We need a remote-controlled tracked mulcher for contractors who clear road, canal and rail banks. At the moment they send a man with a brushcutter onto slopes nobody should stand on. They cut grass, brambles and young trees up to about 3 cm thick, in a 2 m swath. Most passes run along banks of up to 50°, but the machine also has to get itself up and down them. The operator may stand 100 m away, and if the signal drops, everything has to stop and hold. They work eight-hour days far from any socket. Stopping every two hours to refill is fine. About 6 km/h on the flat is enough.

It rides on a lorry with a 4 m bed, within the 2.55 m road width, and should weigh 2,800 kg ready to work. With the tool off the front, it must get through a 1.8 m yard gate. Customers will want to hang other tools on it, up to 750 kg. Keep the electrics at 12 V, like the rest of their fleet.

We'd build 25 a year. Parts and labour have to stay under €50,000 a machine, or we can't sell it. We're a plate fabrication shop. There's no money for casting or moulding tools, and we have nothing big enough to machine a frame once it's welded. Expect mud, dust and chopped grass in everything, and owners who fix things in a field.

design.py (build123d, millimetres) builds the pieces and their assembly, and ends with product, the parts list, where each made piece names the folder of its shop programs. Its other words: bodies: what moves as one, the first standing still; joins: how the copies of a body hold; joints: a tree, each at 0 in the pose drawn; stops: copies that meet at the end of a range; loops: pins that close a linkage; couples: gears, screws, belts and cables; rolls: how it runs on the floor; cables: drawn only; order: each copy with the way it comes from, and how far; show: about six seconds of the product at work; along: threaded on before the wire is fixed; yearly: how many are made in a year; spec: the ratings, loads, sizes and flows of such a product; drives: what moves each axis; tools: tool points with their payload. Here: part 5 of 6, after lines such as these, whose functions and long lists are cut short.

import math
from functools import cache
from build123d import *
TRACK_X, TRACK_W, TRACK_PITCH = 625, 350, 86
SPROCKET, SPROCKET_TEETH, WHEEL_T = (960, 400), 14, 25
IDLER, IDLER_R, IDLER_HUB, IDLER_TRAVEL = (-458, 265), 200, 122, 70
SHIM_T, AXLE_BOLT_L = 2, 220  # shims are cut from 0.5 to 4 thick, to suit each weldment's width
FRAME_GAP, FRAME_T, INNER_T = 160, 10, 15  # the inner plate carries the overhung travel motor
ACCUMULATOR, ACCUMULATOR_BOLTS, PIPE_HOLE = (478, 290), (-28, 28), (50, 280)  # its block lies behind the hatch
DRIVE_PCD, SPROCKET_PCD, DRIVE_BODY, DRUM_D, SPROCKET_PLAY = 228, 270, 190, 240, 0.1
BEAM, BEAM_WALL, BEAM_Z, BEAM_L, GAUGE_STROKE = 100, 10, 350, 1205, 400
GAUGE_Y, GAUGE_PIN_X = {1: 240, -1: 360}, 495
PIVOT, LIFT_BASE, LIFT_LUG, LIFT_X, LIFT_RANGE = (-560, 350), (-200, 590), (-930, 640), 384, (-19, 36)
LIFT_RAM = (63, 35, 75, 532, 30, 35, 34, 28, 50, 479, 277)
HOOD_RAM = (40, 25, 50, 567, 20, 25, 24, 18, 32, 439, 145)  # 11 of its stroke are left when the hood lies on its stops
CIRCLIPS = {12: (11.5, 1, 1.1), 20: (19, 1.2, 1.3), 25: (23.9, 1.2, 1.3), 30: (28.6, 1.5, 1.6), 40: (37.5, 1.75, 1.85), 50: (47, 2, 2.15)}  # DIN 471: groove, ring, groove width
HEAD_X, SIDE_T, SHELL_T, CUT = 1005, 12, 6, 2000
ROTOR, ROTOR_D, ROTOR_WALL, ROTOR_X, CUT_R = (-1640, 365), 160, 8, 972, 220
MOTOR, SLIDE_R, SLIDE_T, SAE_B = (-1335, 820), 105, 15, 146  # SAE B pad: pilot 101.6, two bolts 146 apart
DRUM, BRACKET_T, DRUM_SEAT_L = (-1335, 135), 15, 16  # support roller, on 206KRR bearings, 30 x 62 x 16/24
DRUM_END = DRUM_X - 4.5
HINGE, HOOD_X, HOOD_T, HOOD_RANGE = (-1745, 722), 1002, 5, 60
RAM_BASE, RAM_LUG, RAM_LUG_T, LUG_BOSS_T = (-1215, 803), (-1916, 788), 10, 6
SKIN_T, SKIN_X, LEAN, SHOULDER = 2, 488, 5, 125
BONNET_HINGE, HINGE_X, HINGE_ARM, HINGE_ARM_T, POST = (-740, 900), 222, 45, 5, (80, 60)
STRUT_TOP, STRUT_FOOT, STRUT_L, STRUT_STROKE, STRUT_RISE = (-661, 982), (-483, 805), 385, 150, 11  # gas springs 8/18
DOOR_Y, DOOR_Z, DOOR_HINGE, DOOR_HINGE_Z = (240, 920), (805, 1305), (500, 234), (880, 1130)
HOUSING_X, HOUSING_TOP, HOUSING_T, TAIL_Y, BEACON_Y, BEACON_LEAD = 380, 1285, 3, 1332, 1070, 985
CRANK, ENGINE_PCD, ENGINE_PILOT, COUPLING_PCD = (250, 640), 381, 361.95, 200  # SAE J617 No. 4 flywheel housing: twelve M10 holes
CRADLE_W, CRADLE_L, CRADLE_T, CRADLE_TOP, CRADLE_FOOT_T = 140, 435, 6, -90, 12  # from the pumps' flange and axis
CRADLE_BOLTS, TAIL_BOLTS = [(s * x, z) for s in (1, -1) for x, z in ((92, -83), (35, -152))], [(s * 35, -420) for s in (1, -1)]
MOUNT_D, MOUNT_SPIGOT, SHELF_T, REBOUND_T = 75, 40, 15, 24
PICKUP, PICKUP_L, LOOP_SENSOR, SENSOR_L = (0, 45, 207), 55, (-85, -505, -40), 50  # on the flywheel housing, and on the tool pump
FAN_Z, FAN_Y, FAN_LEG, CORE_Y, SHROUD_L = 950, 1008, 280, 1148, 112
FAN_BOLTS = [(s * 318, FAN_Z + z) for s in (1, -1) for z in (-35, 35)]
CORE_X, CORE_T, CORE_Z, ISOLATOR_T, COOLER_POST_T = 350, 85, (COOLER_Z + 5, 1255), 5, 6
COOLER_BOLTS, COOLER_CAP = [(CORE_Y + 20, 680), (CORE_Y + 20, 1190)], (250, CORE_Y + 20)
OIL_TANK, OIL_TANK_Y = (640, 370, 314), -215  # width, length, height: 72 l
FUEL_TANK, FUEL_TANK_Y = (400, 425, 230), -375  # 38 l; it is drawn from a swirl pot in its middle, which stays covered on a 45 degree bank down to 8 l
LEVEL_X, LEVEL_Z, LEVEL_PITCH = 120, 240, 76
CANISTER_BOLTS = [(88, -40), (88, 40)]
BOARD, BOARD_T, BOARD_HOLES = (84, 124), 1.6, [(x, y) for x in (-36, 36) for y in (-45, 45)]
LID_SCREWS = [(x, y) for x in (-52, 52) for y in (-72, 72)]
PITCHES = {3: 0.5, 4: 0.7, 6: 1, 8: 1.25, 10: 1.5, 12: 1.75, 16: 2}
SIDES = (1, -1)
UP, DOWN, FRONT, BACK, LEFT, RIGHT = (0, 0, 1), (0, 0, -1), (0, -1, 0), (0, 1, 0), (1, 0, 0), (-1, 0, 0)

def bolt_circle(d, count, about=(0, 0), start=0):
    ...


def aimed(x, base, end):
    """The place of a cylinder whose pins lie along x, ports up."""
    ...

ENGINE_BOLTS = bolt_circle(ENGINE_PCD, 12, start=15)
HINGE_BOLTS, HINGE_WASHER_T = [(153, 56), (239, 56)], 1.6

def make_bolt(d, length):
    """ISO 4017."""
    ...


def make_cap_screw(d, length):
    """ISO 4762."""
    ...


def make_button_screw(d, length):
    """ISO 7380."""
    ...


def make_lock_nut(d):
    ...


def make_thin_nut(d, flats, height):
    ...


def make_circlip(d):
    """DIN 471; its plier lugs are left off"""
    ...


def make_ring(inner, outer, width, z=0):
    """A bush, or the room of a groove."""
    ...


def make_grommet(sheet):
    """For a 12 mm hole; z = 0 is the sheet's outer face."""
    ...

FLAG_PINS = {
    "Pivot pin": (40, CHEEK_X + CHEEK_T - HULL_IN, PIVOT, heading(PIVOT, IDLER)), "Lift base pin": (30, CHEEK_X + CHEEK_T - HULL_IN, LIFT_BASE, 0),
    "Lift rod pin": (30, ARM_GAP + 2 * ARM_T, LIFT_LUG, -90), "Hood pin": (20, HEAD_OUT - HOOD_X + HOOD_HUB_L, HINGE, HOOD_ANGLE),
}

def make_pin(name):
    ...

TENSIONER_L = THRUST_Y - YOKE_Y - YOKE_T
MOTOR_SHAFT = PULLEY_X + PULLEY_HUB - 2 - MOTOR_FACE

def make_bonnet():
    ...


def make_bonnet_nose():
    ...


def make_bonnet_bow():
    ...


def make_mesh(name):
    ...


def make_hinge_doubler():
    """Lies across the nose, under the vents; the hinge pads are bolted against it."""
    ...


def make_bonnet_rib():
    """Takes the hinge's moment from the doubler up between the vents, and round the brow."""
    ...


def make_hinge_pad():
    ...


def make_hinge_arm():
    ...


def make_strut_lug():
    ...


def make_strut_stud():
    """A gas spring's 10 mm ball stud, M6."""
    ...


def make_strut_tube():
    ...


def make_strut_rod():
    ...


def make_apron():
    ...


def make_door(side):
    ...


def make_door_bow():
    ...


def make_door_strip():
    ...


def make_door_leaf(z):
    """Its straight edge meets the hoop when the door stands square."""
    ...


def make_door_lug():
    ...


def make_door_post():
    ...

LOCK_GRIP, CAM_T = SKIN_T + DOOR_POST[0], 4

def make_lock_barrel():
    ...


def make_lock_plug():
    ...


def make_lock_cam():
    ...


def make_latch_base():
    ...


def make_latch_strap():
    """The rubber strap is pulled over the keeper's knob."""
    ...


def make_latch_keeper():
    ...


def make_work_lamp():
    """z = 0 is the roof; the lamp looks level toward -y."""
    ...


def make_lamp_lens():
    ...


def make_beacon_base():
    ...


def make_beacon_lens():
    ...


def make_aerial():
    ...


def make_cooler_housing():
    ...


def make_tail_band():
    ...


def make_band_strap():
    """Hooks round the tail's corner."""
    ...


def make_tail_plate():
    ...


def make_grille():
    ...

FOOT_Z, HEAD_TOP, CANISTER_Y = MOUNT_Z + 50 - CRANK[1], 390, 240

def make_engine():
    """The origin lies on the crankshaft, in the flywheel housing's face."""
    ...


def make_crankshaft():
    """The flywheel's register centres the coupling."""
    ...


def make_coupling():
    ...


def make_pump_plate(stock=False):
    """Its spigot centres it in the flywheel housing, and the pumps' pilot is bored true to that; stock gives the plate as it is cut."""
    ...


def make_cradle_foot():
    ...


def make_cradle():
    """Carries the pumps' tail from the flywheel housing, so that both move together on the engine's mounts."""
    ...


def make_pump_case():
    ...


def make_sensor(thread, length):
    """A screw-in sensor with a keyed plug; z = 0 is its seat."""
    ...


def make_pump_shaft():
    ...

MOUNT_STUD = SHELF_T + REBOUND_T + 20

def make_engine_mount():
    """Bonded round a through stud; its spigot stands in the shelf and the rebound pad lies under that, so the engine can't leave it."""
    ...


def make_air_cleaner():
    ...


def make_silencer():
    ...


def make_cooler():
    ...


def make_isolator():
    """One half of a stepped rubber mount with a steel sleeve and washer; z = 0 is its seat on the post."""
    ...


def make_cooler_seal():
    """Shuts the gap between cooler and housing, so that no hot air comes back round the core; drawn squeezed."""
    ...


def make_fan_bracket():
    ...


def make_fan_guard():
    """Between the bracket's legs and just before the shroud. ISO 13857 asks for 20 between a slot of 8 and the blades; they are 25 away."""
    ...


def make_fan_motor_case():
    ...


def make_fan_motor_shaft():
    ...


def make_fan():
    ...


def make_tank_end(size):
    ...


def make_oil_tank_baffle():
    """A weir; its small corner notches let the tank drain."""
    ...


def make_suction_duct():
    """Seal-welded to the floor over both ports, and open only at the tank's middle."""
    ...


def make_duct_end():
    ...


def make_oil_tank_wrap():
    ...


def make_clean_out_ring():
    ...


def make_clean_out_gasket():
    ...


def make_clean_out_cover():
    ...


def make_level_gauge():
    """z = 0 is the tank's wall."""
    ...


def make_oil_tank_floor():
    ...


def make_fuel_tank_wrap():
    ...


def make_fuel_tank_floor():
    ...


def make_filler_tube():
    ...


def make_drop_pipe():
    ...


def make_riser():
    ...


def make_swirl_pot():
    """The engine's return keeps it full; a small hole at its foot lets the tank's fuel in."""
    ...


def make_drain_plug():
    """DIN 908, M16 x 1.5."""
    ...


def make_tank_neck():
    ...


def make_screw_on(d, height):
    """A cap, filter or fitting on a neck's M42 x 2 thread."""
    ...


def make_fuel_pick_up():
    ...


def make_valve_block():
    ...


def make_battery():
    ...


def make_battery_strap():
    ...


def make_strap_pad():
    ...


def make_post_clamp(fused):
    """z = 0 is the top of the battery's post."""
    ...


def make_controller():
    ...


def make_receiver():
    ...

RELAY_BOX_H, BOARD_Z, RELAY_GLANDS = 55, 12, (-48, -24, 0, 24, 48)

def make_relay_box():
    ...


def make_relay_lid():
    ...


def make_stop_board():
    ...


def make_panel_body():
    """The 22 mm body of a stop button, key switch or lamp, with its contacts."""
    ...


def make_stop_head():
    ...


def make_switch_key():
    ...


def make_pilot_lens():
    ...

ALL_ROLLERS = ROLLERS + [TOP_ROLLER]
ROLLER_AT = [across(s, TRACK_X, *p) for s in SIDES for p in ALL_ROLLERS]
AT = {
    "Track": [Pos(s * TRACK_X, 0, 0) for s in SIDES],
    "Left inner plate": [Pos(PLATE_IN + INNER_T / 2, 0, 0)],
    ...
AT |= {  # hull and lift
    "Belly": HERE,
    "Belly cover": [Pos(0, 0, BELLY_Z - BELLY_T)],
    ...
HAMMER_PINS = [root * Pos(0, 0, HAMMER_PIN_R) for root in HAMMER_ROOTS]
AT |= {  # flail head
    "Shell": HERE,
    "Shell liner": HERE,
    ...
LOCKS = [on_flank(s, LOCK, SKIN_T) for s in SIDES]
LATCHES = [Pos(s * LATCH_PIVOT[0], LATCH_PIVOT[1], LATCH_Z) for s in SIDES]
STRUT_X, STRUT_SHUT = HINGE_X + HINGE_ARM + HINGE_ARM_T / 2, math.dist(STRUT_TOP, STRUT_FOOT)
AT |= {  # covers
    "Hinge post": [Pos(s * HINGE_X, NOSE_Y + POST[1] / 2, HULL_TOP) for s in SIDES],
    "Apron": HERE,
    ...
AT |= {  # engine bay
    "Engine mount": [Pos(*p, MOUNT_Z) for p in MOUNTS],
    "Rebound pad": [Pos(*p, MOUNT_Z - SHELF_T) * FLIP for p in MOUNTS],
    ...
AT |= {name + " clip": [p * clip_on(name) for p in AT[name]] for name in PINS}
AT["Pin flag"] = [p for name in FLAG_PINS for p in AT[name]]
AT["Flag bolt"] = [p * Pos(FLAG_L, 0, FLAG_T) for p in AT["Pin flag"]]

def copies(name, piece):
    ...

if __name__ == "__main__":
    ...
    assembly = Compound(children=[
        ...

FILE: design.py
        *copies("Apron", make_apron()),  # Apron
        *copies("Apron bolt", make_bolt(6, 10)),  # Apron bolt
        *copies("Bonnet", make_bonnet()),  # Bonnet
        *copies("Bonnet nose", make_bonnet_nose()),  # Bonnet nose
        *copies("Bonnet bow", make_bonnet_bow()),  # Bonnet bow
        *copies("Hinge doubler", make_hinge_doubler()),  # Hinge doubler
        *copies("Bonnet rib", make_bonnet_rib()),  # Bonnet rib
        *copies("Roof mesh", make_mesh("Roof mesh")),  # Roof mesh
        *copies("Nose mesh", make_mesh("Nose mesh")),  # Nose mesh
        *copies("Cheek mesh", make_mesh("Cheek mesh")),  # Cheek mesh
        *copies("Left mesh", make_mesh("Left mesh")),  # Left mesh
        *copies("Right mesh", make_mesh("Right mesh")),  # Right mesh
        *copies("Door mesh", make_mesh("Door mesh")),  # Door mesh
        *copies("Hinge pad", make_hinge_pad()),  # Hinge pad
        *copies("Hinge arm", make_hinge_arm()),  # Hinge arm
        *copies("Hinge bolt", make_button_screw(8, 16)),  # Hinge bolt
        *copies("Hinge washer", make_ring(8.4, 16, HINGE_WASHER_T)),  # Hinge washer
        *copies("Bonnet pin", make_pin("Bonnet pin")),  # Bonnet pin
        *copies("Bonnet pin clip", make_circlip(12)),  # Bonnet pin clip
        *copies("Strut lug", make_strut_lug()),  # Strut lug
        *copies("Strut tube", make_strut_tube()),  # Strut tube
        *copies("Strut rod", make_strut_rod()),  # Strut rod
        *copies("Strut stud", make_strut_stud()),  # Strut stud
        *copies("Strut nut", make_lock_nut(6)),  # Strut nut
        *copies("Latch base", make_latch_base()),  # Latch base
        *copies("Latch strap", make_latch_strap()),  # Latch strap
        *copies("Latch screw", make_cap_screw(4, 10)),  # Latch screw
        *copies("Latch keeper", make_latch_keeper()),  # Latch keeper
        *copies("Keeper nut", make_lock_nut(6)),  # Keeper nut
        *copies("Bonnet screw", make_button_screw(6, 16)),  # Bonnet screw
        *copies("Bonnet nut", make_lock_nut(6)),  # Bonnet nut
        *copies("Work lamp", make_work_lamp()),  # Work lamp
        *copies("Lamp lens", make_lamp_lens()),  # Lamp lens
        *copies("Lamp grommet", make_grommet(SKIN_T)),  # Lamp grommet
        *copies("Lamp nut", make_lock_nut(8)),  # Lamp nut
        *copies("Left door", make_door(1)),  # Left door
        *copies("Right door", make_door(-1)),  # Right door
        *copies("Door bow", make_door_bow()),  # Door bow
        *copies("Door screw", make_button_screw(6, 16)),  # Door screw
        *copies("Door nut", make_lock_nut(6)),  # Door nut
        *copies("Door strip", make_door_strip()),  # Door strip
        *copies("Lower leaf", make_door_leaf(DOOR_HINGE_Z[0])),  # Lower leaf
        *copies("Upper leaf", make_door_leaf(DOOR_HINGE_Z[1])),  # Upper leaf
        *copies("Door lug", make_door_lug()),  # Door lug
        *copies("Door pin", make_pin("Door pin")),  # Door pin
        *copies("Door pin clip", make_circlip(12)),  # Door pin clip
        *copies("Door post", make_door_post()),  # Door post
        *copies("Lock barrel", make_lock_barrel()),  # Lock barrel
        *copies("Lock plug", make_lock_plug()),  # Lock plug
        *copies("Lock cam", make_lock_cam()),  # Lock cam
        *copies("Lock nut", make_thin_nut(19, 22, 4)),  # Lock nut
        *copies("Cam screw", make_bolt(6, 10)),  # Cam screw

        *copies("Cooler housing", make_cooler_housing()),  # Cooler housing
        *copies("Cooler housing bolt", make_bolt(8, 12)),  # Cooler housing bolt
        *copies("Tail band", make_tail_band()),  # Tail band
        *copies("Tail plate", make_tail_plate()),  # Tail plate
        *copies("Band strap", make_band_strap()),  # Band strap
        *copies("Band bolt", make_bolt(8, 20)),  # Band bolt
        *copies("Band nut", make_lock_nut(8)),  # Band nut
        *copies("Grille", make_grille()),  # Grille
        *copies("Grille bolt", make_bolt(8, 12)),  # Grille bolt
        *copies("Grille nut", make_thin_nut(8, 14, 6.5)),  # Grille nut
        *copies("Beacon base", make_beacon_base()),  # Beacon base
        *copies("Beacon lens", make_beacon_lens()),  # Beacon lens
        *copies("Beacon grommet", make_grommet(HOUSING_T)),  # Beacon grommet
        *copies("Beacon nut", make_lock_nut(12)),  # Beacon nut
        *copies("Aerial", make_aerial()),  # Aerial
        *copies("Aerial nut", make_thin_nut(12, 18, 6)),  # Aerial nut
        *copies("Stop button", make_panel_body()),  # Stop button
        *copies("Stop head", make_stop_head()),  # Stop head
        *copies("Key switch", make_panel_body()),  # Key switch
        *copies("Switch key", make_switch_key()),  # Switch key
        *copies("Pilot lamp", make_panel_body()),  # Pilot lamp
        *copies("Pilot lens", make_pilot_lens()),  # Pilot lens
        *copies("Panel nut", make_thin_nut(22, 27, 5)),  # Panel nut
        *copies("Engine mount", make_engine_mount()),  # Engine mount
        *copies("Rebound pad", make_ring(12.5, MOUNT_D, REBOUND_T)),  # Rebound pad
        *copies("Lower mount nut", make_lock_nut(12)),  # Lower mount nut
        *copies("Upper mount nut", make_lock_nut(12)),  # Upper mount nut
        *copies("Engine", make_engine()),  # Engine
        *copies("Crankshaft", make_crankshaft()),  # Crankshaft
        *copies("Coupling", make_coupling()),  # Coupling
        *copies("Coupling bolt", make_bolt(8, 25)),  # Coupling bolt
        *copies("Pump plate", make_pump_plate()),  # Pump plate
        *copies("Pump plate bolt", make_bolt(10, 30)),  # Pump plate bolt
        *copies("Pump case", make_pump_case()),  # Pump case
        *copies("Pump shaft", make_pump_shaft()),  # Pump shaft
        *copies("Speed pickup", make_sensor(16, PICKUP_L)),  # Speed pickup
        *copies("Pressure sensor", make_sensor(14, 12)),  # Pressure sensor
        *copies("Pump bolt", make_bolt(12, 30)),  # Pump bolt
        *copies("Cradle foot", make_cradle_foot()),  # Cradle foot
        *copies("Cradle", make_cradle()),  # Cradle
        *copies("Cradle bolt", make_bolt(12, 30)),  # Cradle bolt
        *copies("Tail bolt", make_bolt(12, 25)),  # Tail bolt
        *copies("Silencer", make_silencer()),  # Silencer
        *copies("Air cleaner", make_air_cleaner()),  # Air cleaner
        *copies("Canister bolt", make_bolt(8, 20)),  # Canister bolt
        *copies("Cooler", make_cooler()),  # Cooler
        *copies("Isolator", make_isolator()),  # Isolator
        *copies("Cooler seal", make_cooler_seal()),  # Cooler seal
        *copies("Cooler bolt", make_bolt(8, 30)),  # Cooler bolt
        *copies("Fan bracket", make_fan_bracket()),  # Fan bracket
        *copies("Fan guard", make_fan_guard()),  # Fan guard
        *copies("Fan bracket bolt", make_bolt(8, 20)),  # Fan bracket bolt
        *copies("Fan motor case", make_fan_motor_case()),  # Fan motor case
        *copies("Fan motor shaft", make_fan_motor_shaft()),  # Fan motor shaft
        *copies("Fan motor bolt", make_bolt(10, 30)),  # Fan motor bolt
        *copies("Fan motor nut", make_thin_nut(10, 17, 8)),  # Fan motor nut
        *copies("Fan", make_fan()),  # Fan
        *copies("Fan bolt", make_bolt(8, 25)),  # Fan bolt
        *copies("Oil tank floor", make_oil_tank_floor()),  # Oil tank floor
        *copies("Oil tank wrap", make_oil_tank_wrap()),  # Oil tank wrap
        *copies("Oil tank end", make_tank_end(OIL_TANK)),  # Oil tank end
        *copies("Oil tank baffle", make_oil_tank_baffle()),  # Oil tank baffle
        *copies("Suction duct", make_suction_duct()),  # Suction duct
        *copies("Duct end", make_duct_end()),  # Duct end
        *copies("Drop pipe", make_drop_pipe()),  # Drop pipe
        *copies("Clean-out ring", make_clean_out_ring()),  # Clean-out ring
        *copies("Clean-out gasket", make_clean_out_gasket()),  # Clean-out gasket
        *copies("Clean-out cover", make_clean_out_cover()),  # Clean-out cover
        *copies("Clean-out bolt", make_bolt(8, 16)),  # Clean-out bolt
        *copies("Riser", make_riser()),  # Riser
        *copies("Level gauge", make_level_gauge()),  # Level gauge
        *copies("Level gauge nut", make_thin_nut(10, 16, 5)),  # Level gauge nut
        *copies("Oil tank bolt", make_bolt(8, 12)),  # Oil tank bolt
        *copies("Fuel tank floor", make_fuel_tank_floor()),  # Fuel tank floor
        *copies("Fuel tank wrap", make_fuel_tank_wrap()),  # Fuel tank wrap
        *copies("Fuel tank end", make_tank_end(FUEL_TANK)),  # Fuel tank end
        *copies("Swirl pot", make_swirl_pot()),  # Swirl pot
        *copies("Drain boss", make_ring(16, 30, 12)),  # Drain boss
        *copies("Drain plug", make_drain_plug()),  # Drain plug
        *copies("Fuel tank bolt", make_bolt(8, 12)),  # Fuel tank bolt
        *copies("Filler tube", make_filler_tube()),  # Filler tube
        *copies("Tank neck", make_tank_neck()),  # Tank neck
        *copies("Filler cap", make_screw_on(70, 40)),  # Filler cap
        *copies("Fuel cap", make_screw_on(70, 40)),  # Fuel cap
        *copies("Return filter", make_screw_on(96, 110)),  # Return filter
        *copies("Drain head", make_screw_on(60, 50)),  # Drain head
        *copies("Suction fitting", make_screw_on(60, 50)),  # Suction fitting
        *copies("Drain cock", make_screw_on(56, 50)),  # Drain cock
        *copies("Fuel pick-up", make_fuel_pick_up()),  # Fuel pick-up
        *copies("Valve block", make_valve_block()),  # Valve block
        *copies("Valve bolt", make_bolt(8, 20)),  # Valve bolt
        *copies("Battery", make_battery()),  # Battery
        *copies("Battery strap", make_battery_strap()),  # Battery strap
        *copies("Strap pad", make_strap_pad()),  # Strap pad
        *copies("Fuse clamp", make_post_clamp(True)),  # Fuse clamp
        *copies("Earth clamp", make_post_clamp(False)),  # Earth clamp
        *copies("Strap bolt", make_bolt(8, 12)),  # Strap bolt
        *copies("Controller", make_controller()),  # Controller
        *copies("Receiver", make_receiver()),  # Receiver
        *copies("Relay box", make_relay_box()),  # Relay box
        *copies("Box bolt", make_bolt(6, 12)),  # Box bolt
        *copies("Stop board", make_stop_board()),  # Stop board
        *copies("Board screw", make_cap_screw(3, 8)),  # Board screw
        *copies("Relay lid", make_relay_lid()),  # Relay lid
        *copies("Lid screw", make_cap_screw(4, 12)),  # Lid screw
    ])


# Pieces

S355, S235, DC01, C45, ALLOY, WEAR = "structural steel S355", "mild steel S235", "steel DC01", "steel C45", "alloy steel 42CrMo4", "wear steel 450 HB"
WHITE, DARK, BLACK, ZINC, STEEL = "white paint", "#27323e paint", "black paint", "zinc steel", "steel"
DIESEL = (
    "turbo diesel engine, 4 cylinders, 2216 cm3, 50 kW at 2800 rpm, SAE 4, with fuel filter and water trap, 12 V starter, start and glow relays, "
    "65 A alternator, throttle actuator and fuel solenoid"
)
PUMPS = (
    "hydraulic pump stack SAE B: 2 x 28 cm3 and 34 cm3 closed-loop piston pumps with charge pumps, reliefs, pressure cut-off and 12 V proportional control, "
    "5.5 + 8 cm3 gear pumps"
)
VALVES = (
    "solenoid valve block 12 V, 6 sections, 180 bar, with normally open unloader, compensated flow regulators for lift (12 l/min), gauges (6 l/min) and "
    "hood (4 l/min), load-holding valves, 80 bar hood reliefs, a 60 bar reducer for the tensioners, and a brake valve with its own port for charge pressure"
)
TRAVEL_MOTOR = "radial piston wheel motor 750 cm3, 400 bar, with spring-applied 4.5 kNm brake and speed sensor"
ROTOR_MOTOR = "axial piston motor 30 cm3, 400 bar, SAE B, with anti-cavitation valves, bearing support and 35 mm keyed shaft"
FAN_MOTOR = "hydraulic gear motor 8 cm3, SAE A, with 130 bar relief and 12 V reversing valve"
GAUGE_CYLINDER = "hydraulic cylinder 50/30 x 400, bushed and greased eyes for 25 mm pins, 180 bar"
LIFT_CYLINDER = "hydraulic cylinder 63/35 x 277, bushed and greased eyes for 30 mm pins, 180 bar, with hose-burst valve and lock-out cock"
HOOD_CYLINDER = "hydraulic cylinder 40/25 x 145 with stop tube, bushed and greased eyes for 20 mm pins, 180 bar"
TENSIONER = "hydraulic track tensioner cylinder 50/30, 350 bar, M16 ends"
RECOIL = "piston accumulator 0.75 l, precharged to 230 bar, on a block with check valve, 330 bar relief and let-down screw"
DRUM_BEARING, ROTOR_BEARING = "sealed ball bearing 206KRR, 30 x 62 x 16/24", "spherical roller bearing 22210, 50 x 90 x 23"
WHEEL_BEARING = "sealed spherical roller bearing BS2-2206, 30 x 62 x 25"
GAS_SPRING = "gas spring 8/18, stroke 150, length 385, 300 N, ball sockets"
LASHING_RING, RUBBER_LATCH, CAM_LOCK = "weld-on lifting ring, 2 t", "rubber bonnet latch with base", "quarter-turn cam lock 19 x 22 with detent"
WORK_LAMP, BEACON_LAMP = "oval LED work lamp 12 V 24 W, M8 stud", "LED beacon 12 V 18 W, amber, M12 stud"
STOP_BUTTON, KEY_SWITCH, PILOT_LAMP = "emergency stop button 22 mm, 2 NC, 10 A", "key switch 22 mm, off-on, 12 V 30 A", "LED pilot lamp 22 mm 12 V, blue"
RELAY_CASE = "die-cast box 120 x 160 x 55, IP66, with five cable glands and their multi-hole seals"


def made(finish, material=S355):
    return {"material": material, "finish": finish}


def standard(name, finish=ZINC):
    return {"bought": name, "finish": finish}


def bought(name, grams, finish=STEEL, material="steel", **more):
    return {"bought": name, "grams": grams, "finish": finish, "material": material, **more}


def circlip(d):
    t = CIRCLIPS[d][1]
    return bought(f"retaining ring for a {d} mm shaft, DIN 471, {t} thick", round(d**1.4 * t / 55, 1), "blackened steel", "spring steel")


def tapped(d, mouths, way, depth, pitch=None):
    return [{"male": False, "d": d, "pitch": pitch or PITCHES[d], "from": list(p), "to": list(Vector(p) + Vector(way) * depth)} for p in mouths]


def stud(d, length, pitch=None):
    return [{"male": True, "d": d, "pitch": pitch or PITCHES[d], "from": [0, 0, 0], "to": [0, 0, -length]}]


NECK_THREAD = tapped(42, [(0, 0, 0)], UP, 19, 2)
NIPPLE = bought("cone grease nipple M6", 3, ZINC, threads=stud(6, 5.5))
AXLE_BOLT = "hexagon bolt ISO 4014 M16 x 220, 10.9"
AXLE_THREAD = [{"male": True, "d": 16, "pitch": 2, "from": [0, 0, 57 - AXLE_BOLT_L], "to": [0, 0, -AXLE_BOLT_L]}]

PIECES = {
    # Track units
    "Track": bought("rubber track 350 x 86 x 49 with steel cores", 135000, "black rubber", material="rubber"),
    "Left inner plate": made(DARK),
    "Right inner plate": made(DARK),
    "Outer plate": made(DARK),
    "Beam": made(DARK),
    "Tail pad": made("black plastic", "acetal (POM)"),
    "Tail shim": made(ZINC, DC01),
    "Thrust wall": made(DARK),
    "Frame wall": made(DARK),
    "Guide stay": made(DARK),
    "Motor rib": made(DARK),
    "Motor web": made(DARK),
    "Guide lug": made(DARK),
    "Front deck": made(DARK),
    "Rear deck": made(DARK),
    "Fork rail": made(DARK),
    "Rod lug": made(DARK),
    "Hose shield": made(DARK),
    "Ring strap": bought(LASHING_RING, 330, DARK, material=S355),
    "Lifting ring": bought(LASHING_RING, 560, "#b5302a paint", material=S355),
    "Hatch": made(DARK, S235),
    "Hatch bolt": standard("ISO4017 M8x12"),
    "Fork arm": made(DARK),
    "Fork yoke": made(DARK),
    "Tensioner barrel": bought(TENSIONER, 3300, BLACK, threads=tapped(16, [(0, 0, 0)], UP, 30)),
    "Tensioner rod": bought(TENSIONER, 1450, "chrome", threads=tapped(16, [(0, 0, TENSIONER_L)], DOWN, 30)),
    "Tensioner bolt": standard("ISO4017 M16x45"),
    "Yoke bolt": standard("ISO4017 M16x55"),
    "Accumulator": bought(RECOIL, 8500, BLACK, threads=tapped(10, [(0, 0, z) for z in ACCUMULATOR_BOLTS], LEFT, 18)),
    "Accumulator bolt": standard("ISO4017 M10x30"),
    "Idler hub": made(DARK),
    "Idler disc": made(DARK),
    "Idler axle": made(STEEL, C45),
    "Axle set screw": standard("ISO4026 M8x25", "blackened steel"),
    "Idler bearing outer": bought(WHEEL_BEARING, 190),
    "Idler bearing inner": bought(WHEEL_BEARING, 150),
    "Idler spacer": bought("support washer DIN 988 S 30 x 42 x 2.5", 13),
    "Tension grommet": bought("hose grommet for a 30 mm hole, 15 mm plate", 6, "black rubber", material="rubber"),
    "Track roller": made(DARK, C45),
    "Roller axle": made(STEEL, C45),
    "Bearing spacer": made(STEEL),
    "Roller bearing outer": bought(WHEEL_BEARING, 190),
    "Roller bearing inner": bought(WHEEL_BEARING, 150),
    "Axle collar": made(STEEL, C45),
    "Roller seal": bought("rotary shaft seal 40 x 62 x 7, type AS, nbr", 27, "black rubber", material="rubber"),
    "Axle shim": made(ZINC, DC01),
    "Outer axle bolt": bought(AXLE_BOLT, 385, ZINC, threads=AXLE_THREAD),
    "Top axle bolt": bought(AXLE_BOLT, 385, "blackened steel", threads=AXLE_THREAD),
    "Axle nut": standard("ISO7040 M16"),
    "Track guide": made(DARK, WEAR),
    "Guide bolt": standard("ISO4017 M12x30"),
    "Travel motor case": bought(TRAVEL_MOTOR, 44000, DARK, threads=tapped(16, [(*p, -FRAME_GAP / 2) for p in bolt_circle(DRIVE_PCD, 12)], UP, 26)),
    "Travel motor drum": bought(TRAVEL_MOTOR, 38000, DARK, threads=tapped(12, [(*p, -WHEEL_T / 2) for p in bolt_circle(SPROCKET_PCD, 8)], DOWN, 24)),
    "Travel motor bolt": standard("ISO4017 M16x35"),
    "Sprocket": made(DARK, WEAR),
    "Sprocket screw": standard("ISO4762 M12x45", "blackened steel"),
    "Gauge barrel": bought(GAUGE_CYLINDER, 5175, BLACK),
    "Gauge rod": bought(GAUGE_CYLINDER, 3810, "chrome"),
    "Gauge pin": made(ZINC, ALLOY),
    "Gauge pin clip": circlip(25),
    "Base lug": made(DARK),
    "Strip keeper": made(DARK),
    "Pad spacer": made(DARK, S235),
    "Mouth nipple": NIPPLE,
    "Beam wiper": made("black rubber", "rubber"),
    "Pad clamp": made(DARK, S235),
    "Pad bolt": standard("ISO4017 M8x40"),
    # Hull and lift
    "Belly": made(DARK),
    "Belly cover": made(DARK),
    "Belly bolt": standard("ISO4017 M8x16"),
    "Tank rail": made(DARK),
    "Left hull side": made(DARK),
    "Right hull side": made(DARK),
    "Sleeve": made(DARK),
    "Sleeve cap": made(DARK),
    "Wear strip": made("black plastic", "acetal (POM)"),
    "Strip shim": made(ZINC, DC01),
    "Sleeve nipple": NIPPLE,
    "Nose deck": made(DARK),
    "Bumper": made(DARK),
    "Bumper end": made(DARK),
    "Left sill": made(DARK),
    "Right sill": made(DARK),
    "Hoop": made(DARK),
    "Hoop gusset": made(DARK),
    "Engine shelf": made(DARK),
    "Cooler deck": made(DARK),
    "Cooler post": made(DARK),
    "Hose trim": bought("rubber edge trim for 10 mm plate, 535 long", 27, "black rubber", material="rubber"),
    "Lift grommet": bought("hose grommet for a 44 mm hole, 10 mm plate", 7, "black rubber", material="rubber"),
    "Coupler plate": made(DARK),
    "Main coupler": bought("flat-face coupler pair ISO 16028 size 19, bulkhead M27 x 2, 420 bar", 1250, "blackened steel", threads=stud(27, 30, 2)),
    "Main coupler nut": bought("bulkhead nut M27 x 2", 90, ZINC, threads=tapped(27, [(0, 0, 0)], UP, 13.5, 2)),
    "Small coupler": bought("flat-face coupler pair ISO 16028 size 10, bulkhead M18 x 1.5, 350 bar", 380, "blackened steel", threads=stud(18, 30, 1.5)),
    "Small coupler nut": bought("bulkhead nut M18 x 1.5", 14, ZINC, threads=tapped(18, [(0, 0, 0)], UP, 7, 1.5)),
    "Cheek": made(DARK),
    "Cheek web": made(DARK),
    "Pin boss": made(DARK),
    "Lift arm": made(DARK),
    "Lift hub": made(DARK),
    "Pivot bush": bought("solid bronze bush ISO 4379 with grease grooves, 40 x 44 x 40", 88, "bronze", material="phosphor bronze"),
    "Hub nipple": NIPPLE,
    "Lift tube": made(DARK),
    "Tube cap": made(DARK),
    "Tool plate": made(DARK),
    "Tool bolt": standard("ISO4017 M16x35"),
    "Pivot pin": made(ZINC, ALLOY),
    "Lift base pin": made(ZINC, ALLOY),
    "Lift rod pin": made(ZINC, ALLOY),
    "Pin flag": made(ZINC),
    "Flag bolt": standard("ISO4017 M8x20"),
    "Lift barrel": bought(LIFT_CYLINDER, 7750, BLACK),
    "Lift rod": bought(LIFT_CYLINDER, 4934, "chrome"),
    # Flail head
    "Shell": made(WHITE),
    "Shell liner": made(WHITE),
    "Left head side": made(WHITE),
    "Right head side": made(WHITE),
    "Mount plate": made(WHITE),
    "Mount gusset": made(WHITE),
    "Mount deck": made(WHITE),
    "Mount hook": made(WHITE),
    "Top lug": made(WHITE),
    "Lug boss": made(WHITE),
    "Ram base lug": made(WHITE),
    "Ram boss": made(WHITE) | {"folder": "lug_boss"},
    "Front rib": made(WHITE),
    "Rear rib": made(WHITE),
    "Nose rib": made(WHITE),
    "Tower": made(WHITE),
    "Jack block": made(WHITE),
    "Jack screw": standard("ISO4017 M12x60"),
    "Jack nut": standard("ISO4035 M12"),
    "Guard collar": made(WHITE, S235),
    "Guard post": made(WHITE),
    "Guard rim": made(DARK, S235),
    "Guard lid": made(DARK, S235),
    "Guard bolt": standard("ISO4017 M10x20"),
    "Counter knife": made(DARK, WEAR),
    "Knife bolt": standard("ISO4017 M12x30"),
    "Skid web": made(DARK),
    "Skid tube": made(DARK),
    "Skid cap": made(DARK),
    "Skid bolt": standard("ISO4017 M12x20"),
    "Bracket bolt": standard("ISO4017 M16x40"),
    "Upper bracket bolt": standard("ISO4017 M16x30"),
    "Bracket shim": made(ZINC, DC01) | {"folder": "axle_shim"},
    "Roller bracket": made(DARK),
    "Scraper": made(DARK),
    "Roller tube": made(DARK),
    "Roller end": made(DARK),
    "Roller shaft": made(STEEL, C45),
    "Support bearing outer": bought(DRUM_BEARING, 130),
    "Support bearing inner": bought(DRUM_BEARING, 120),
    "Shaft bolt": standard("ISO4017 M16x35"),
    "Hood": made(WHITE),
    "Hinge tube": made(WHITE),
    "Hood rib": made(WHITE),
    "Hood stop": made(WHITE),
    "Hood hub": made(WHITE),
    "Hood bush": bought("wrapped composite bush 20 x 23 x 25", 19, "bronze", material="phosphor bronze"),
    "Hood beam": made(WHITE),
    "Hood lug": made(WHITE),
    "Hood pin": made(ZINC, ALLOY),
    "Ram pin": made(ZINC, ALLOY),
    "Ram pin clip": circlip(20),
    "Hood barrel": bought(HOOD_CYLINDER, 3132, BLACK),
    "Hood rod": bought(HOOD_CYLINDER, 2400, "chrome"),
    "Flap": made("black rubber", "rubber"),
    "Flap strip": made(DARK, S235),
    "Flap bolt": standard("ISO4017 M8x30"),
    "Flap nut": standard("ISO7040 M8"),
    "Rotor tube": made(DARK),
    "Rotor end": made(DARK),
    "Hammer lug": made(DARK),
    "Balance weight": made(DARK),
    "Hammer": bought("forged flail hammer, hardened boron steel, 138 wide, 25.5 bore", 1500, "blackened steel"),
    "Hammer bush": bought("hardened flail spacer 16.4 x 25 x 42", 92, "blackened steel"),
    "Hammer bolt": bought("flail bolt M16 x 90, 10.9, with 62 of plain shank", 175, ZINC,
        threads=[{"male": True, "d": 16, "pitch": 2, "from": [0, 0, -62], "to": [0, 0, -90]}]),
    "Hammer nut": standard("ISO7040 M16"),
    "Idle stub": made(STEEL, ALLOY),
    "Drive stub": made(STEEL, ALLOY),
    "Stub bolt": standard("ISO4017 M12x40"),
    "Bearing housing": made(WHITE),
    "Housing bolt": standard("ISO4017 M12x25"),
    "Grease nipple": bought("cone grease nipple M6 on a 70 mm extension", 24, ZINC, threads=stud(6, 5.5)),
    "Shaft seal": bought("rotary shaft seal 60 x 80 x 8, type A, nbr", 38.7, "black rubber", material="rubber"),
    "Rotor bearing outer": bought(ROTOR_BEARING, 340),
    "Rotor bearing inner": bought(ROTOR_BEARING, 260),
    "Stub circlip": circlip(50),
    "Blind cover": made(WHITE),
    "Seal cover": made(WHITE),
    "Cover bolt": standard("ISO4017 M8x25"),
    "Seal sleeve": made(STEEL, C45),
    "Key": bought("parallel key DIN 6885 A 14 x 9 x 36", 33),
    "Rotor pulley": made("blackened steel", C45),
    "Motor pulley": made("blackened steel", C45),
    "End washer": made(ZINC),
    "Pulley bolt": standard("ISO4017 M16x35"),
    "Drive belt": bought("banded V-belt, 4 ribs XPB 1650, raw-edge cogged", 1590, "black rubber", material="rubber"),
    "Motor slide": made(WHITE),
    "Slide clamp": made(WHITE),
    "Slide washer": standard("ISO7089 M12"),
    "Slide bolt": standard("ISO4017 M12x45"),
    "Rotor motor case": bought(ROTOR_MOTOR, 25000, BLACK),
    "Rotor motor shaft": bought(ROTOR_MOTOR, 2000, threads=tapped(16, [(-MOTOR_SHAFT, 0, 0)], LEFT, 32)),
    "Rotor motor bolt": standard("ISO4017 M12x30"),
    # Covers
    "Hinge post": made(DARK),
    "Apron": made(WHITE, S235),
    "Apron bolt": standard("ISO4017 M6x10"),
    "Bonnet": made(WHITE, DC01),
    "Bonnet nose": made(WHITE, DC01),
    "Bonnet bow": made(WHITE, S235),
    "Hinge doubler": made(WHITE),
    "Bonnet rib": made(WHITE),
    "Roof mesh": made(BLACK, DC01),
    "Nose mesh": made(BLACK, DC01),
    "Cheek mesh": made(BLACK, DC01),
    "Left mesh": made(BLACK, DC01),
    "Right mesh": made(BLACK, DC01),
    "Door mesh": made(BLACK, DC01),
    "Hinge pad": made(WHITE),
    "Hinge arm": made(WHITE),
    "Hinge bolt": standard("ISO7380 M8x16"),
    "Hinge washer": standard("ISO7089 M8"),
    "Bonnet pin": made(ZINC, C45),
    "Bonnet pin clip": circlip(12),
    "Strut lug": made(DARK),
    "Strut tube": bought(GAS_SPRING, 126, BLACK, S235),
    "Strut rod": bought(GAS_SPRING, 88, "chrome"),
    "Strut stud": bought(GAS_SPRING, 9.2, ZINC, threads=stud(6, 12.5)),
    "Strut nut": standard("ISO7040 M6"),
    "Latch base": bought(RUBBER_LATCH, 35, "blackened steel"),
    "Latch strap": bought(RUBBER_LATCH, 22, "black rubber", material="rubber EPDM"),
    "Latch screw": standard("ISO4762 M4x10"),
    "Latch keeper": bought("keeper knob for a rubber latch, M6 stud", 18, ZINC, threads=stud(6, 12)),
    "Keeper nut": standard("ISO7040 M6"),
    "Bonnet screw": standard("ISO7380 M6x16", "blackened steel"),
    "Bonnet nut": standard("ISO7040 M6"),
    "Work lamp": bought(WORK_LAMP, 520, "black plastic", threads=stud(8, 16)),
    "Lamp lens": bought(WORK_LAMP, 40, "#e4e8ec plastic", material="PC"),
    "Lamp grommet": bought("grommet for a 6 mm cable, 12 mm hole, 2 mm sheet", 1, "black rubber", material="rubber"),
    "Lamp nut": standard("ISO7040 M8"),
    "Left door": made(WHITE, DC01),
    "Right door": made(WHITE, DC01),
    "Door bow": made(WHITE, S235),
    "Door screw": standard("ISO7380 M6x16", "blackened steel"),
    "Door nut": standard("ISO7040 M6"),
    "Door strip": bought("self-adhesive rubber buffer strip 14 x 3 x 140", 8, "black rubber", material="rubber EPDM"),
    "Lower leaf": made(WHITE),
    "Upper leaf": made(WHITE),
    "Door lug": made(DARK),
    "Door pin": made(ZINC, C45),
    "Door pin clip": circlip(12),
    "Door post": made(DARK, S235),
    "Lock barrel": bought(CAM_LOCK, 28, BLACK, material="zinc", threads=stud(19, LOCK_GRIP - 1, 1)),
    "Lock plug": bought(CAM_LOCK, 20, BLACK, material="zinc", threads=tapped(6, [(0, 0, 0.2 - LOCK_GRIP - CAM_T)], UP, 12)),
    "Lock cam": bought("cam for a quarter-turn lock, 45 long, 4 thick", 25, ZINC),
    "Lock nut": bought("lock nut M19 x 1", 5, ZINC, threads=tapped(19, [(0, 0, 0)], UP, 4, 1)),
    "Cam screw": standard("ISO4017 M6x10"),
    "Cooler housing": made(DARK, S235),
    "Cooler housing bolt": standard("ISO4017 M8x12"),
    "Tail band": made(WHITE, S235),
    "Tail plate": made(WHITE, S235),
    "Band strap": made(BLACK, S235),
    "Band bolt": standard("ISO4017 M8x20"),
    "Band nut": standard("ISO7040 M8"),
    "Grille": made(DARK, DC01),
    "Grille bolt": standard("ISO4017 M8x12"),
    "Grille nut": bought("weld nut DIN 929 M8", 6, WHITE, material=S235, threads=tapped(8, [(0, 0, 0)], UP, 6.5)),
    "Beacon base": bought(BEACON_LAMP, 420, "black plastic", material="ABS", threads=stud(12, 22)),
    "Beacon lens": bought(BEACON_LAMP, 130, "#e8601c plastic", material="PC"),
    "Beacon grommet": bought("grommet for a 6 mm cable, 12 mm hole, 3 mm sheet", 1, "black rubber", material="rubber"),
    "Beacon nut": standard("ISO7040 M12"),
    "Aerial": bought("stub aerial 2.4 GHz, IP67, M12 stud, with coaxial lead", 70, "black plastic", material="ABS", threads=stud(12, 22)),
    "Aerial nut": standard("ISO4035 M12"),
    "Stop button": bought(STOP_BUTTON, 55, "yellow plastic", material="PA6", threads=stud(22, 16, 1)),
    "Stop head": bought(STOP_BUTTON, 15, "red plastic", material="PA6"),
    "Key switch": bought(KEY_SWITCH, 70, "black plastic", material="PA6", threads=stud(22, 16, 1)),
    "Switch key": bought(KEY_SWITCH, 12, "chrome"),
    "Pilot lamp": bought(PILOT_LAMP, 20, "black plastic", material="PA6", threads=stud(22, 16, 1)),
    "Pilot lens": bought(PILOT_LAMP, 4, "blue plastic", material="PC"),
    "Panel nut": bought("panel nut M22 x 1", 9, ZINC, threads=tapped(22, [(0, 0, 0)], UP, 5, 1)),
    # Engine bay
    "Engine mount": bought("centre-bonded engine mount 75 x 50 for 200 kg, 40 mm spigot, M12 through stud", 620, "black rubber",
        threads=[{"male": True, "d": 12, "pitch": 1.75, "from": [0, 0, a], "to": [0, 0, b]} for a, b in ((-SHELF_T - REBOUND_T, -MOUNT_STUD), (50, 87))]),
    "Rebound pad": bought("rebound pad 75 x 24 with bonded washer and spacer tube", 260, "black rubber"),
    "Lower mount nut": standard("ISO7040 M12"),
    "Upper mount nut": standard("ISO7040 M12"),
    "Engine": bought(DIESEL, 172000, "#4a5560 paint", material="cast iron",
        threads=tapped(10, [(x, 0, z) for x, z in ENGINE_BOLTS], BACK, 20) + tapped(8,
        [(s * x, CANISTER_Y + y, HEAD_TOP) for s in SIDES for x, y in CANISTER_BOLTS], DOWN, 18) + tapped(16, [PICKUP], DOWN, 26, 1.5)),
    "Crankshaft": bought(DIESEL, 38000, threads=tapped(8, [(x, 25, z) for x, z in bolt_circle(COUPLING_PCD, 4)], BACK, 18)),
    "Coupling": bought("flywheel flange coupling, hub splined SAE B 13 teeth", 2400, "black plastic"),
    "Coupling bolt": standard("ISO4017 M8x25"),
    "Pump plate": made(DARK),
    "Pump plate bolt": standard("ISO4017 M10x30"),
    "Pump case": bought(PUMPS, 78000, BLACK, material="cast iron",
        threads=tapped(12, [(*p, CRADLE_TOP) for p in TAIL_BOLTS], UP, 22) + tapped(14, [LOOP_SENSOR], LEFT, 16, 1.5)),
    "Pump shaft": bought(PUMPS, 2400),
    "Speed pickup": bought("Hall speed pickup 12 V for a flywheel, M16 x 1.5, with sealed plug", 130, ZINC, threads=stud(16, 26, 1.5)),
    "Pressure sensor": bought("pressure transducer 600 bar, 12 V, M14 x 1.5, with sealed plug", 80, ZINC, threads=stud(14, 12, 1.5)),
    "Pump bolt": standard("ISO4017 M12x30"),
    "Cradle foot": made(DARK),
    "Cradle": made(DARK),
    "Cradle bolt": standard("ISO4017 M12x30"),
    "Tail bolt": standard("ISO4017 M12x25"),
    "Silencer": bought("diesel silencer 150 x 360 with bracket and tail pipe", 6500, "blackened steel"),
    "Air cleaner": bought("dry air cleaner 160 x 330 with bracket", 2400, "black plastic", material="PP"),
    "Canister bolt": standard("ISO4017 M8x20"),
    "Cooler": bought("combined water and oil cooler 700 x 630 with header tank, 1 bar filler cap and fan shroud", 34000, BLACK, material="aluminium 3003-H14",
        threads=tapped(8, [(x, CORE_Y, z) for x, z in FAN_BOLTS], BACK, 16)
        + [hole for s in SIDES for hole in tapped(8, [(s * CORE_X, *p) for p in COOLER_BOLTS], (-s, 0, 0), 16)]),
    "Isolator": bought("stepped rubber mount, half, 30 x 5 for a 20 mm hole, with M8 sleeve and washer", 12, "black rubber", material="rubber"),
    "Cooler seal": bought("self-adhesive EPDM foam strip 15 x 40, 2 m", 110, "black rubber", material="foam"),
    "Cooler bolt": standard("ISO4017 M8x30"),
    "Fan bracket": made(DARK, S235),
    "Fan guard": made(DARK, DC01),
    "Fan bracket bolt": standard("ISO4017 M8x20"),
    "Fan motor case": bought(FAN_MOTOR, 3300, BLACK),
    "Fan motor shaft": bought(FAN_MOTOR, 500, threads=tapped(8, [(0, 69, 0)], FRONT, 22)),
    "Fan motor bolt": standard("ISO4017 M10x30"),
    "Fan motor nut": bought("weld nut DIN 929 M10", 10, DARK, material=S235, threads=tapped(10, [(0, 0, 0)], UP, 8)),
    "Fan": bought("axial fan 500 mm, 7 blades, aluminium hub with a driving flat", 1600, "black plastic", material="PA6-GF30"),
    "Fan bolt": standard("ISO4017 M8x25"),
    "Oil tank floor": made(DARK, S235),
    "Oil tank wrap": made(DARK, S235),
    "Oil tank end": made(DARK, S235),
    "Oil tank baffle": made(DARK, S235),
    "Suction duct": made(DARK, S235),
    "Duct end": made(DARK, S235),
    "Drop pipe": made(DARK, S235),
    "Clean-out ring": made(DARK, S235),
    "Clean-out gasket": made("black rubber", "rubber NBR"),
    "Clean-out cover": made(DARK, S235),
    "Clean-out bolt": standard("ISO4017 M8x16"),
    "Riser": made(DARK, S235),
    "Level gauge": bought("oil level gauge with thermometer, two hollow M10 studs 76 apart", 190, "clear", material="PC",
        threads=[{"male": True, "d": 10, "pitch": 1.5, "from": [0, s * LEVEL_PITCH / 2, 0], "to": [0, s * LEVEL_PITCH / 2, -14]} for s in SIDES]),
    "Level gauge nut": standard("ISO4035 M10"),
    "Oil tank bolt": standard("ISO4017 M8x12"),
    "Fuel tank floor": made(DARK, S235),
    "Fuel tank wrap": made(DARK, S235),
    "Fuel tank end": made(DARK, S235),
    "Swirl pot": made(DARK, S235),
    "Drain boss": bought("weld-on boss M16 x 1.5", 48, DARK, material=S235, threads=tapped(16, [(0, 0, 0)], UP, 12, 1.5)),
    "Drain plug": bought("screw plug DIN 908 M16 x 1.5 with sealing ring", 22, ZINC, threads=stud(16, 12, 1.5)),
    "Fuel tank bolt": standard("ISO4017 M8x12"),
    "Filler tube": made(DARK, S235),
    "Tank neck": bought("weld-on tank neck M42 x 2", 330, DARK, material=S235,
        threads=[{"male": True, "d": 42, "pitch": 2, "from": [0, 0, 20], "to": [0, 0, 38]}]),
    "Filler cap": bought("filler cap M42 x 2 with 0.35 bar pressure valve and breather filter", 110, "black plastic", material="PA6", threads=NECK_THREAD),
    "Fuel cap": bought("fuel cap M42 x 2 with roll-over vent valve", 110, "black plastic", material="PA6", threads=NECK_THREAD),
    "Return filter": bought("tank-top return filter 10 micron, 60 l/min, M42 x 2", 1200, BLACK, threads=NECK_THREAD),
    "Drain head": bought("tank-top drain tee M42 x 2", 500, ZINC, threads=NECK_THREAD),
    "Suction fitting": bought("suction elbow with shut-off cock M42 x 2", 600, ZINC, threads=NECK_THREAD),
    "Drain cock": bought("drain cock with hose tail M42 x 2", 450, ZINC, threads=NECK_THREAD),
    "Fuel pick-up": bought("fuel pick-up and return head with dip tube and level sender 12 V, M42 x 2", 380, "black plastic", threads=NECK_THREAD),
    "Valve block": bought(VALVES, 14000, BLACK),
    "Valve bolt": standard("ISO4017 M8x20"),
    "Battery": bought("starter battery 12 V 70 Ah, case L3", 17000, "black plastic", material="PP"),
    "Battery strap": made(ZINC, S235),
    "Strap pad": bought("self-adhesive EPDM foam strip 40 x 6, 270 long, ASTM D1056 2A2", 10, "black rubber", material="foam"),
    "Fuse clamp": bought("battery plus clamp with covered fuses of 300, 80 and 30 A", 260, "red plastic", material="PA6"),
    "Earth clamp": bought("battery minus clamp", 90, ZINC, material="brass C360"),
    "Strap bolt": standard("ISO4017 M8x12"),
    "Controller": bought("sealed CAN machine controller 12 V with tilt sensor and anti-stall load limit, 4 pulse and 8 analogue inputs, 32 outputs of 3 A in "
        "three banks with their own supply pins", 700, "black plastic", material="PA6-GF30"),
    "Receiver": bought("radio receiver 2.4 GHz, CAN, 12 V, with two stop contacts and a socket for its aerial", 450, "black plastic", material="PA6-GF30"),
    "Relay box": bought(RELAY_CASE, 380, "grey paint", material="aluminium A380",
        threads=tapped(3, [(*p, BOARD_Z) for p in BOARD_HOLES], DOWN, 8) + tapped(4, [(*p, RELAY_BOX_H) for p in LID_SCREWS], DOWN, 12)),
    "Box bolt": standard("ISO4017 M6x12"),
    "Stop board": made("green", "FR4"),
    "Board screw": standard("ISO4762 M3x8"),
    "Relay lid": bought("lid for a die-cast box 120 x 160, with gasket", 150, "grey paint", material="aluminium A380"),
    "Lid screw": standard("ISO4762 M4x12"),
}
for name, piece in PIECES.items():
    if "bought" not in piece:
        piece.setdefault("folder", name.lower().replace(" ", "_").replace("-", "_"))


# Links and joints

SIDE = {1: "left", -1: "right"}


def every(*names):
    return [f"{name}-{k + 1}" for name in names for k in range(len(AT[name]))]


def share(k, parts, *names):
    """The k-th of so many equal shares of these pieces' copies."""
    return [copy for name in names for copy in every(name)[k * len(AT[name]) // parts:(k + 1) * len(AT[name]) // parts]]


def of(s, *names):
    return share(s < 0, 2, *names)


def one(s, name):
    return of(s, name)[0]


def handed(s, name):
    return f"{SIDE[s].title()} {name}-1"


def flags(pin, *names):
    """The flags, or flag bolts, of one kind of pin."""
    return share(list(FLAG_PINS).index(pin), len(FLAG_PINS), *names)


def way_of(place, way=UP):
    return list(Vector(way).transform(Matrix(place.wrapped.Transformation()), is_direction=True))


def hinge(name, on, moves, at, axis=LEFT, **more):
    return {"name": name, "type": "hinge", "on": on, "moves": moves, "at": list(at), "axis": list(axis), **more}


def slide(name, on, moves, at, axis, span, **more):
    return {"name": name, "type": "slide", "on": on, "moves": moves, "at": list(at), "axis": list(axis), "range": list(span), **more}


def stop(joint, at, *between):
    return {"joint": joint, "at": at, "between": list(between)}


def drive(joint, fixed, moving, rated, peak, speed, brake=False):
    return {"joint": joint, "by": [fixed, moving], "rated": rated, "peak": peak, "speed": speed, "brake": brake}


BODIES, JOINTS, STOPS, LOOPS, COUPLES, DRIVES = {"hull": every("Belly")}, [], [], [], [], []

def add_ram(name, closed, stroke, barrel, ram, x, on, base, works, end):
    out = math.dist(base, end) - closed
    BODIES[name + " barrel"], BODIES[name + " rod"] = [barrel], [ram]
    JOINTS.append(hinge(name + " barrel", on, name + " barrel", (x, *base)))
    JOINTS.append(slide(name + " rod", name + " barrel", name + " rod", (x, *base), way_of(aimed(x, base, end), LEFT), (-out, stroke - out)))
    LOOPS.append({"between": [name + " rod", works], "at": [x, *end], "axis": list(LEFT)})


BODIES["lift"] = every(
    "Lift arm", "Lift hub", "Pivot bush", "Hub nipple", "Lift tube", "Tube cap", "Tool plate", "Tool bolt", "Lift rod pin", "Shell", "Shell liner",
    "Left head side", "Right head side", "Mount plate", "Mount gusset", "Mount deck", "Mount hook", "Top lug", "Lug boss", "Ram base lug", "Front rib",
    "Rear rib", "Nose rib", "Tower", "Jack block", "Jack screw", "Jack nut", "Slide washer", "Guard collar", "Guard post", "Guard rim", "Guard lid",
    "Guard bolt", "Counter knife", "Knife bolt", "Skid web", "Skid tube", "Skid cap", "Skid bolt", "Bracket bolt", "Bracket shim", "Roller bracket",
    "Scraper", "Roller shaft", "Support bearing inner", "Shaft bolt", "Hood pin", "Bearing housing", "Housing bolt", "Grease nipple", "Shaft seal",
    "Rotor bearing outer", "Blind cover", "Seal cover", "Cover bolt", "Drive belt", "Motor slide", "Slide bolt", "Rotor motor case", "Rotor motor bolt",
    "Hood stop", "Upper bracket bolt", "Slide clamp",
) + share(0, 2, "Ram pin", "Ram pin clip", "Ram boss") + flags("Lift rod pin", "Pin flag", "Flag bolt") + flags("Hood pin", "Pin flag", "Flag bolt")
BODIES["hood"] = every(
    "Hood", "Hinge tube", "Hood rib", "Hood hub", "Hood bush", "Hood beam", "Hood lug", "Flap", "Flap strip", "Flap bolt", "Flap nut",
) + share(1, 2, "Ram pin", "Ram pin clip", "Ram boss")
BODIES["rotor"] = every(
    "Rotor tube", "Rotor end", "Hammer lug", "Balance weight", "Hammer bush", "Hammer bolt", "Hammer nut", "Idle stub", "Drive stub", "Stub bolt",
    "Rotor bearing inner", "Stub circlip", "Seal sleeve", "Key", "Rotor pulley",
) + share(0, 2, "End washer", "Pulley bolt")
BODIES["rotor motor"] = every("Rotor motor shaft", "Motor pulley") + share(1, 2, "End washer", "Pulley bolt")
BODIES["support roller"] = every("Roller tube", "Roller end", "Support bearing outer")
BODIES["crankshaft"] = every("Crankshaft", "Coupling", "Coupling bolt", "Pump shaft")
BODIES["fan"] = every("Fan motor shaft", "Fan", "Fan bolt")
BODIES["bonnet"] = every(
    "Bonnet", "Bonnet nose", "Bonnet bow", "Roof mesh", "Nose mesh", "Left mesh", "Right mesh", "Hinge pad", "Hinge arm", "Hinge bolt", "Bonnet pin",
    "Bonnet pin clip", "Latch keeper", "Keeper nut", "Bonnet screw", "Bonnet nut", "Work lamp", "Lamp lens", "Lamp grommet", "Lamp nut",
    "Cheek mesh", "Hinge doubler", "Bonnet rib", "Hinge washer",
) + every("Strut stud", "Strut nut")[::2]
JOINTS += [
    # The cylinders' strokes end the lift's range, and the hood's on opening.
    hinge("lift", "hull", "lift", (0, *PIVOT), RIGHT, range=list(LIFT_RANGE)),
    hinge("hood", "lift", "hood", (0, *HINGE), RIGHT, range=[0, HOOD_RANGE]),
    hinge("rotor", "lift", "rotor", (0, *ROTOR), RIGHT),
    hinge("rotor motor", "lift", "rotor motor", (-HEAD_X, *MOTOR), RIGHT),
    hinge("support roller", "lift", "support roller", (DRUM_END - DRUM_SEAT_L / 2, *DRUM)),
    hinge("crankshaft", "hull", "crankshaft", (0, *CRANK), BACK),
    hinge("fan", "hull", "fan", (0, FAN_Y, FAN_Z), BACK),
    hinge("bonnet", "hull", "bonnet", (0, *BONNET_HINGE), range=[0, 90], after={"left latch": 80, "right latch": 80}),
]
STOPS += [stop("hood", 0, "Hood rib-1", "Hood stop-1"), stop("bonnet", 0, "Bonnet bow-1", "Left sill-1"), stop("bonnet", 90, "Hinge arm-1", "Apron-1")]
COUPLES.append({"follows": "rotor motor", "drive": "rotor", "between": ["Motor pulley-1", "Rotor pulley-1"], "belt": "Drive belt-1"})
add_ram("hood", HOOD_RAM[3], HOOD_RAM[-1], "Hood barrel-1", "Hood rod-1", 0, "lift", RAM_BASE, "hood", RAM_LUG)
# Oil links the crankshaft to every other drive, so no couple does; a cylinder's "brake" is its load-holding valve
DRIVES += [
    drive("lift", "Lift barrel-1", "Lift rod-1", 14000, 15500, 10, True),  # two cylinders pull 38.8 kN each at 180 bar, on 200 mm of lever or more; one is named
    drive("hood", "Hood barrel-1", "Hood rod-1", 380, 420, 40, True),  # 6.1 kN at 80 bar, on 70 mm or more
    drive("rotor", "Rotor motor case-1", "Rotor motor shaft-1", 150, 195, 2500 * 6),  # 30 cm3 at 300 and 380 bar, through pulleys of 166 and 190; 90 l/min up to the load limit
    drive("crankshaft", "Engine-1", "Crankshaft-1", 170, 208, 2800 * 6),
    drive("fan", "Fan motor case-1", "Fan motor shaft-1", 12, 14, 2300 * 6),
]
for k, pin in enumerate(HAMMER_PINS, 1):
    BODIES[f"hammer {k}"] = [f"Hammer-{k}"]
    JOINTS.append(hinge(f"hammer {k}", "rotor", f"hammer {k}", pin.position, slack=True))
for s, side in SIDE.items():
    track, fork, idler, sprocket, gauge, door, lock, latch = (f"{side} {name}"
        for name in ("track", "fork", "idler", "sprocket", "gauge", "door", "lock", "latch"))
    x = s * TRACK_X
    # The belt runs round its wheels, but is listed with the frame that carries it
    BODIES[track] = [handed(s, "inner plate"), of(s, "Gauge pin")[1], of(s, "Gauge pin clip")[1]] + of(
        s, "Track", "Outer plate", "Beam", "Thrust wall", "Frame wall", "Guide lug", "Front deck", "Rear deck", "Fork rail", "Rod lug", "Hose shield",
        "Ring strap", "Lifting ring", "Hatch", "Hatch bolt", "Tensioner barrel", "Tensioner bolt", "Accumulator", "Accumulator bolt", "Roller axle",
        "Roller bearing inner", "Axle collar", "Axle shim", "Outer axle bolt", "Top axle bolt", "Axle nut", "Track guide", "Guide bolt", "Travel motor case",
        "Travel motor bolt", "Gauge rod", "Tension grommet", "Tail pad", "Tail shim", "Guide stay", "Motor rib", "Motor web", "Bearing spacer",
    )
    BODIES[fork] = of(s, "Fork arm", "Fork yoke", "Tensioner rod", "Yoke bolt", "Idler axle", "Axle set screw", "Idler bearing inner", "Idler spacer")
    BODIES[idler] = of(s, "Idler hub", "Idler disc", "Idler bearing outer")
    BODIES[sprocket] = of(s, "Travel motor drum", "Sprocket", "Sprocket screw")
    BODIES[door] = [handed(s, "door")] + of(s, "Door bow", "Door mesh", "Door screw", "Door nut", "Door strip", "Lower leaf", "Upper leaf", "Lock barrel", "Lock nut")
    BODIES[lock] = of(s, "Lock plug", "Lock cam", "Cam screw")
    BODIES[latch] = of(s, "Latch strap")
    JOINTS += [
        slide(gauge, "hull", track, (0, GAUGE_Y[s], BEAM_Z), (s, 0, 0), (0, GAUGE_STROKE)),
        hinge(sprocket, track, sprocket, (x, *SPROCKET)),
        slide(fork, track, fork, (x, *IDLER), BACK, (0, IDLER_TRAVEL), holds_by=of(s, "Tensioner barrel", "Tensioner rod")),
        hinge(idler, fork, idler, (x, *IDLER)),
        hinge(door, "hull", door, (s * DOOR_HINGE[0], DOOR_HINGE[1], DOOR_HINGE_Z[0]), (0, 0, -s), range=[0, 90], after={lock: 90}, holds_by="hand"),
        hinge(lock, door, lock, LOCKS[s < 0].position, way_of(LOCKS[s < 0]), range=[0, 90], holds_by=of(s, "Lock barrel", "Lock plug")),
        hinge(latch, "hull", latch, LATCHES[s < 0].position, (0, 0, s), range=[0, 80], holds_by=of(s, "Latch strap", "Latch keeper")),
    ]
    STOPS += [stop(gauge, at, *of(s, "Gauge rod", "Gauge barrel")) for at in (0, GAUGE_STROKE)]
    STOPS += [stop(fork, 0, *of(s, "Idler disc", "Track")), stop(fork, IDLER_TRAVEL, *of(s, "Tensioner rod", "Tensioner barrel"))]
    STOPS += [stop(door, 0, handed(s, "door"), one(s, "Door post")), stop(door, 90, one(s, "Lower leaf"), "Hoop-1")]
    COUPLES.append({"follows": idler, "drive": sprocket, "between": of(s, "Idler disc", "Sprocket"), "belt": one(s, "Track")})
    for k, at in enumerate(ALL_ROLLERS):
        roller = f"{side} roller {k + 1}"
        BODIES[roller] = share(k + len(ALL_ROLLERS) * (s < 0), len(ROLLER_AT), "Track roller", "Roller bearing outer", "Roller seal")
        JOINTS.append(hinge(roller, track, roller, (x, *at)))
        COUPLES.append({"follows": roller, "drive": sprocket, "between": [BODIES[roller][0], one(s, "Sprocket")], "belt": one(s, "Track")})
    add_ram(side + " lift", LIFT_RAM[3], LIFT_RAM[-1], *of(s, "Lift barrel", "Lift rod"), s * LIFT_X, "hull", LIFT_BASE, "lift", LIFT_LUG)
    add_ram(side + " strut", STRUT_L - STRUT_STROKE, STRUT_STROKE, *of(s, "Strut tube", "Strut rod"), s * (STRUT_X + STRUT_RISE), "bonnet", STRUT_TOP, "hull",
        STRUT_FOOT)
    DRIVES += [
        drive(sprocket, *of(s, "Travel motor case", "Travel motor drum"), 2700, 4300, 94 * 6, True),  # 750 cm3 at 250 and 400 bar and 74 l/min: 6.8 km/h
        drive(gauge, *of(s, "Gauge barrel", "Gauge rod"), 20000, 22600, 80, True),  # its pull at 180 bar
    ]


# Joins: MAG fillet welds on plate and tube, TIG on the 2 mm covers; the meshes are bonded in with polyurethane adhesive after painting.
# Bolts are class 8.8, and 10.9 on the drives, the rotor and the roller's brackets; each one in a tapped hole goes in with threadlocker.
# The 10.9 bolts of the track rollers and the hammers take full-height lock nuts, ISO 7040 class 10.

def joined(how, firsts, seconds):
    """Each of the first copies, to the second copy in whose share it falls."""
    return [[copy, seconds[k * len(seconds) // len(firsts)], how] for k, copy in enumerate(firsts)]


def welded(firsts, *seconds):
    return [join for others in seconds for join in joined("weld", firsts, others)]


def both(name):
    return [handed(s, name) for s in SIDES]


HULL_SIDES, INNER_PLATES, HEAD_SIDES, SILLS, DOORS = (both(name) for name in ("hull side", "inner plate", "head side", "sill", "door"))
JOINS = [
    *welded(HULL_SIDES, ["Belly-1"], ["Nose deck-1"], ["Cooler deck-1"], SILLS),
    *welded(every("Sleeve", "Base lug"), HULL_SIDES[:1], HULL_SIDES[1:]), *welded(every("Sleeve cap"), every("Sleeve")),
    *welded(every("Base lug", "Tank rail", "Nose deck", "Bumper", "Bumper end"), ["Belly-1"]), *welded(every("Bumper end"), ["Bumper-1"]),
    *welded(SILLS, ["Hoop-1"], every("Hoop gusset"), every("Door post")),
    *welded(every("Engine shelf"), HULL_SIDES), *welded(every("Hoop gusset"), HULL_SIDES),
    *welded(every("Cheek web"), HULL_SIDES, every("Cheek")),
    *welded(every("Pin boss")[::2], HULL_SIDES), *welded(every("Pin boss")[1::2], every("Cheek")),
    *welded(every("Hinge post", "Strut lug"), ["Nose deck-1"]), *welded(every("Door lug"), ["Hoop-1"]), *welded(every("Coupler plate"), SILLS[1:]),
    *welded(every("Cooler post"), ["Cooler deck-1"]), *welded(every("Cradle"), ["Cradle foot-1"]),
    *(join for name in ("Beam", "Thrust wall", "Frame wall", "Guide stay", "Front deck", "Rear deck", "Fork rail")
        for join in welded(every(name), INNER_PLATES, every("Outer plate"))),
    *(join for k, wall in enumerate(("Guide stay", "Thrust wall", "Frame wall")) for join in welded(every("Guide lug")[k::3], every(wall))),
    *welded(every("Hose shield"), INNER_PLATES), *welded(every("Motor rib"), INNER_PLATES, every("Motor web")), *welded(every("Motor web"), INNER_PLATES),
    *welded(every("Rod lug"), INNER_PLATES), *welded(every("Ring strap"), every("Outer plate")),
    *welded(every("Fork arm"), every("Fork yoke")), *welded(every("Idler disc"), every("Idler hub")),
    *welded(every("Lift arm"), every("Lift hub"), ["Lift tube-1"], ["Tool plate-1"]), *welded(every("Tube cap"), ["Lift tube-1"]),
    *welded(HEAD_SIDES, ["Shell-1"], ["Shell liner-1"], every("Front rib"), every("Nose rib"), every("Hood stop")),
    *welded(every("Shell liner"), ["Shell-1"]), *welded(every("Ram base lug"), ["Mount plate-1"]),
    *welded(every("Lug boss"), every("Top lug")), *welded(every("Ram boss"), every("Ram base lug", "Hood lug")), *welded(every("Pin flag"), every(*FLAG_PINS)),
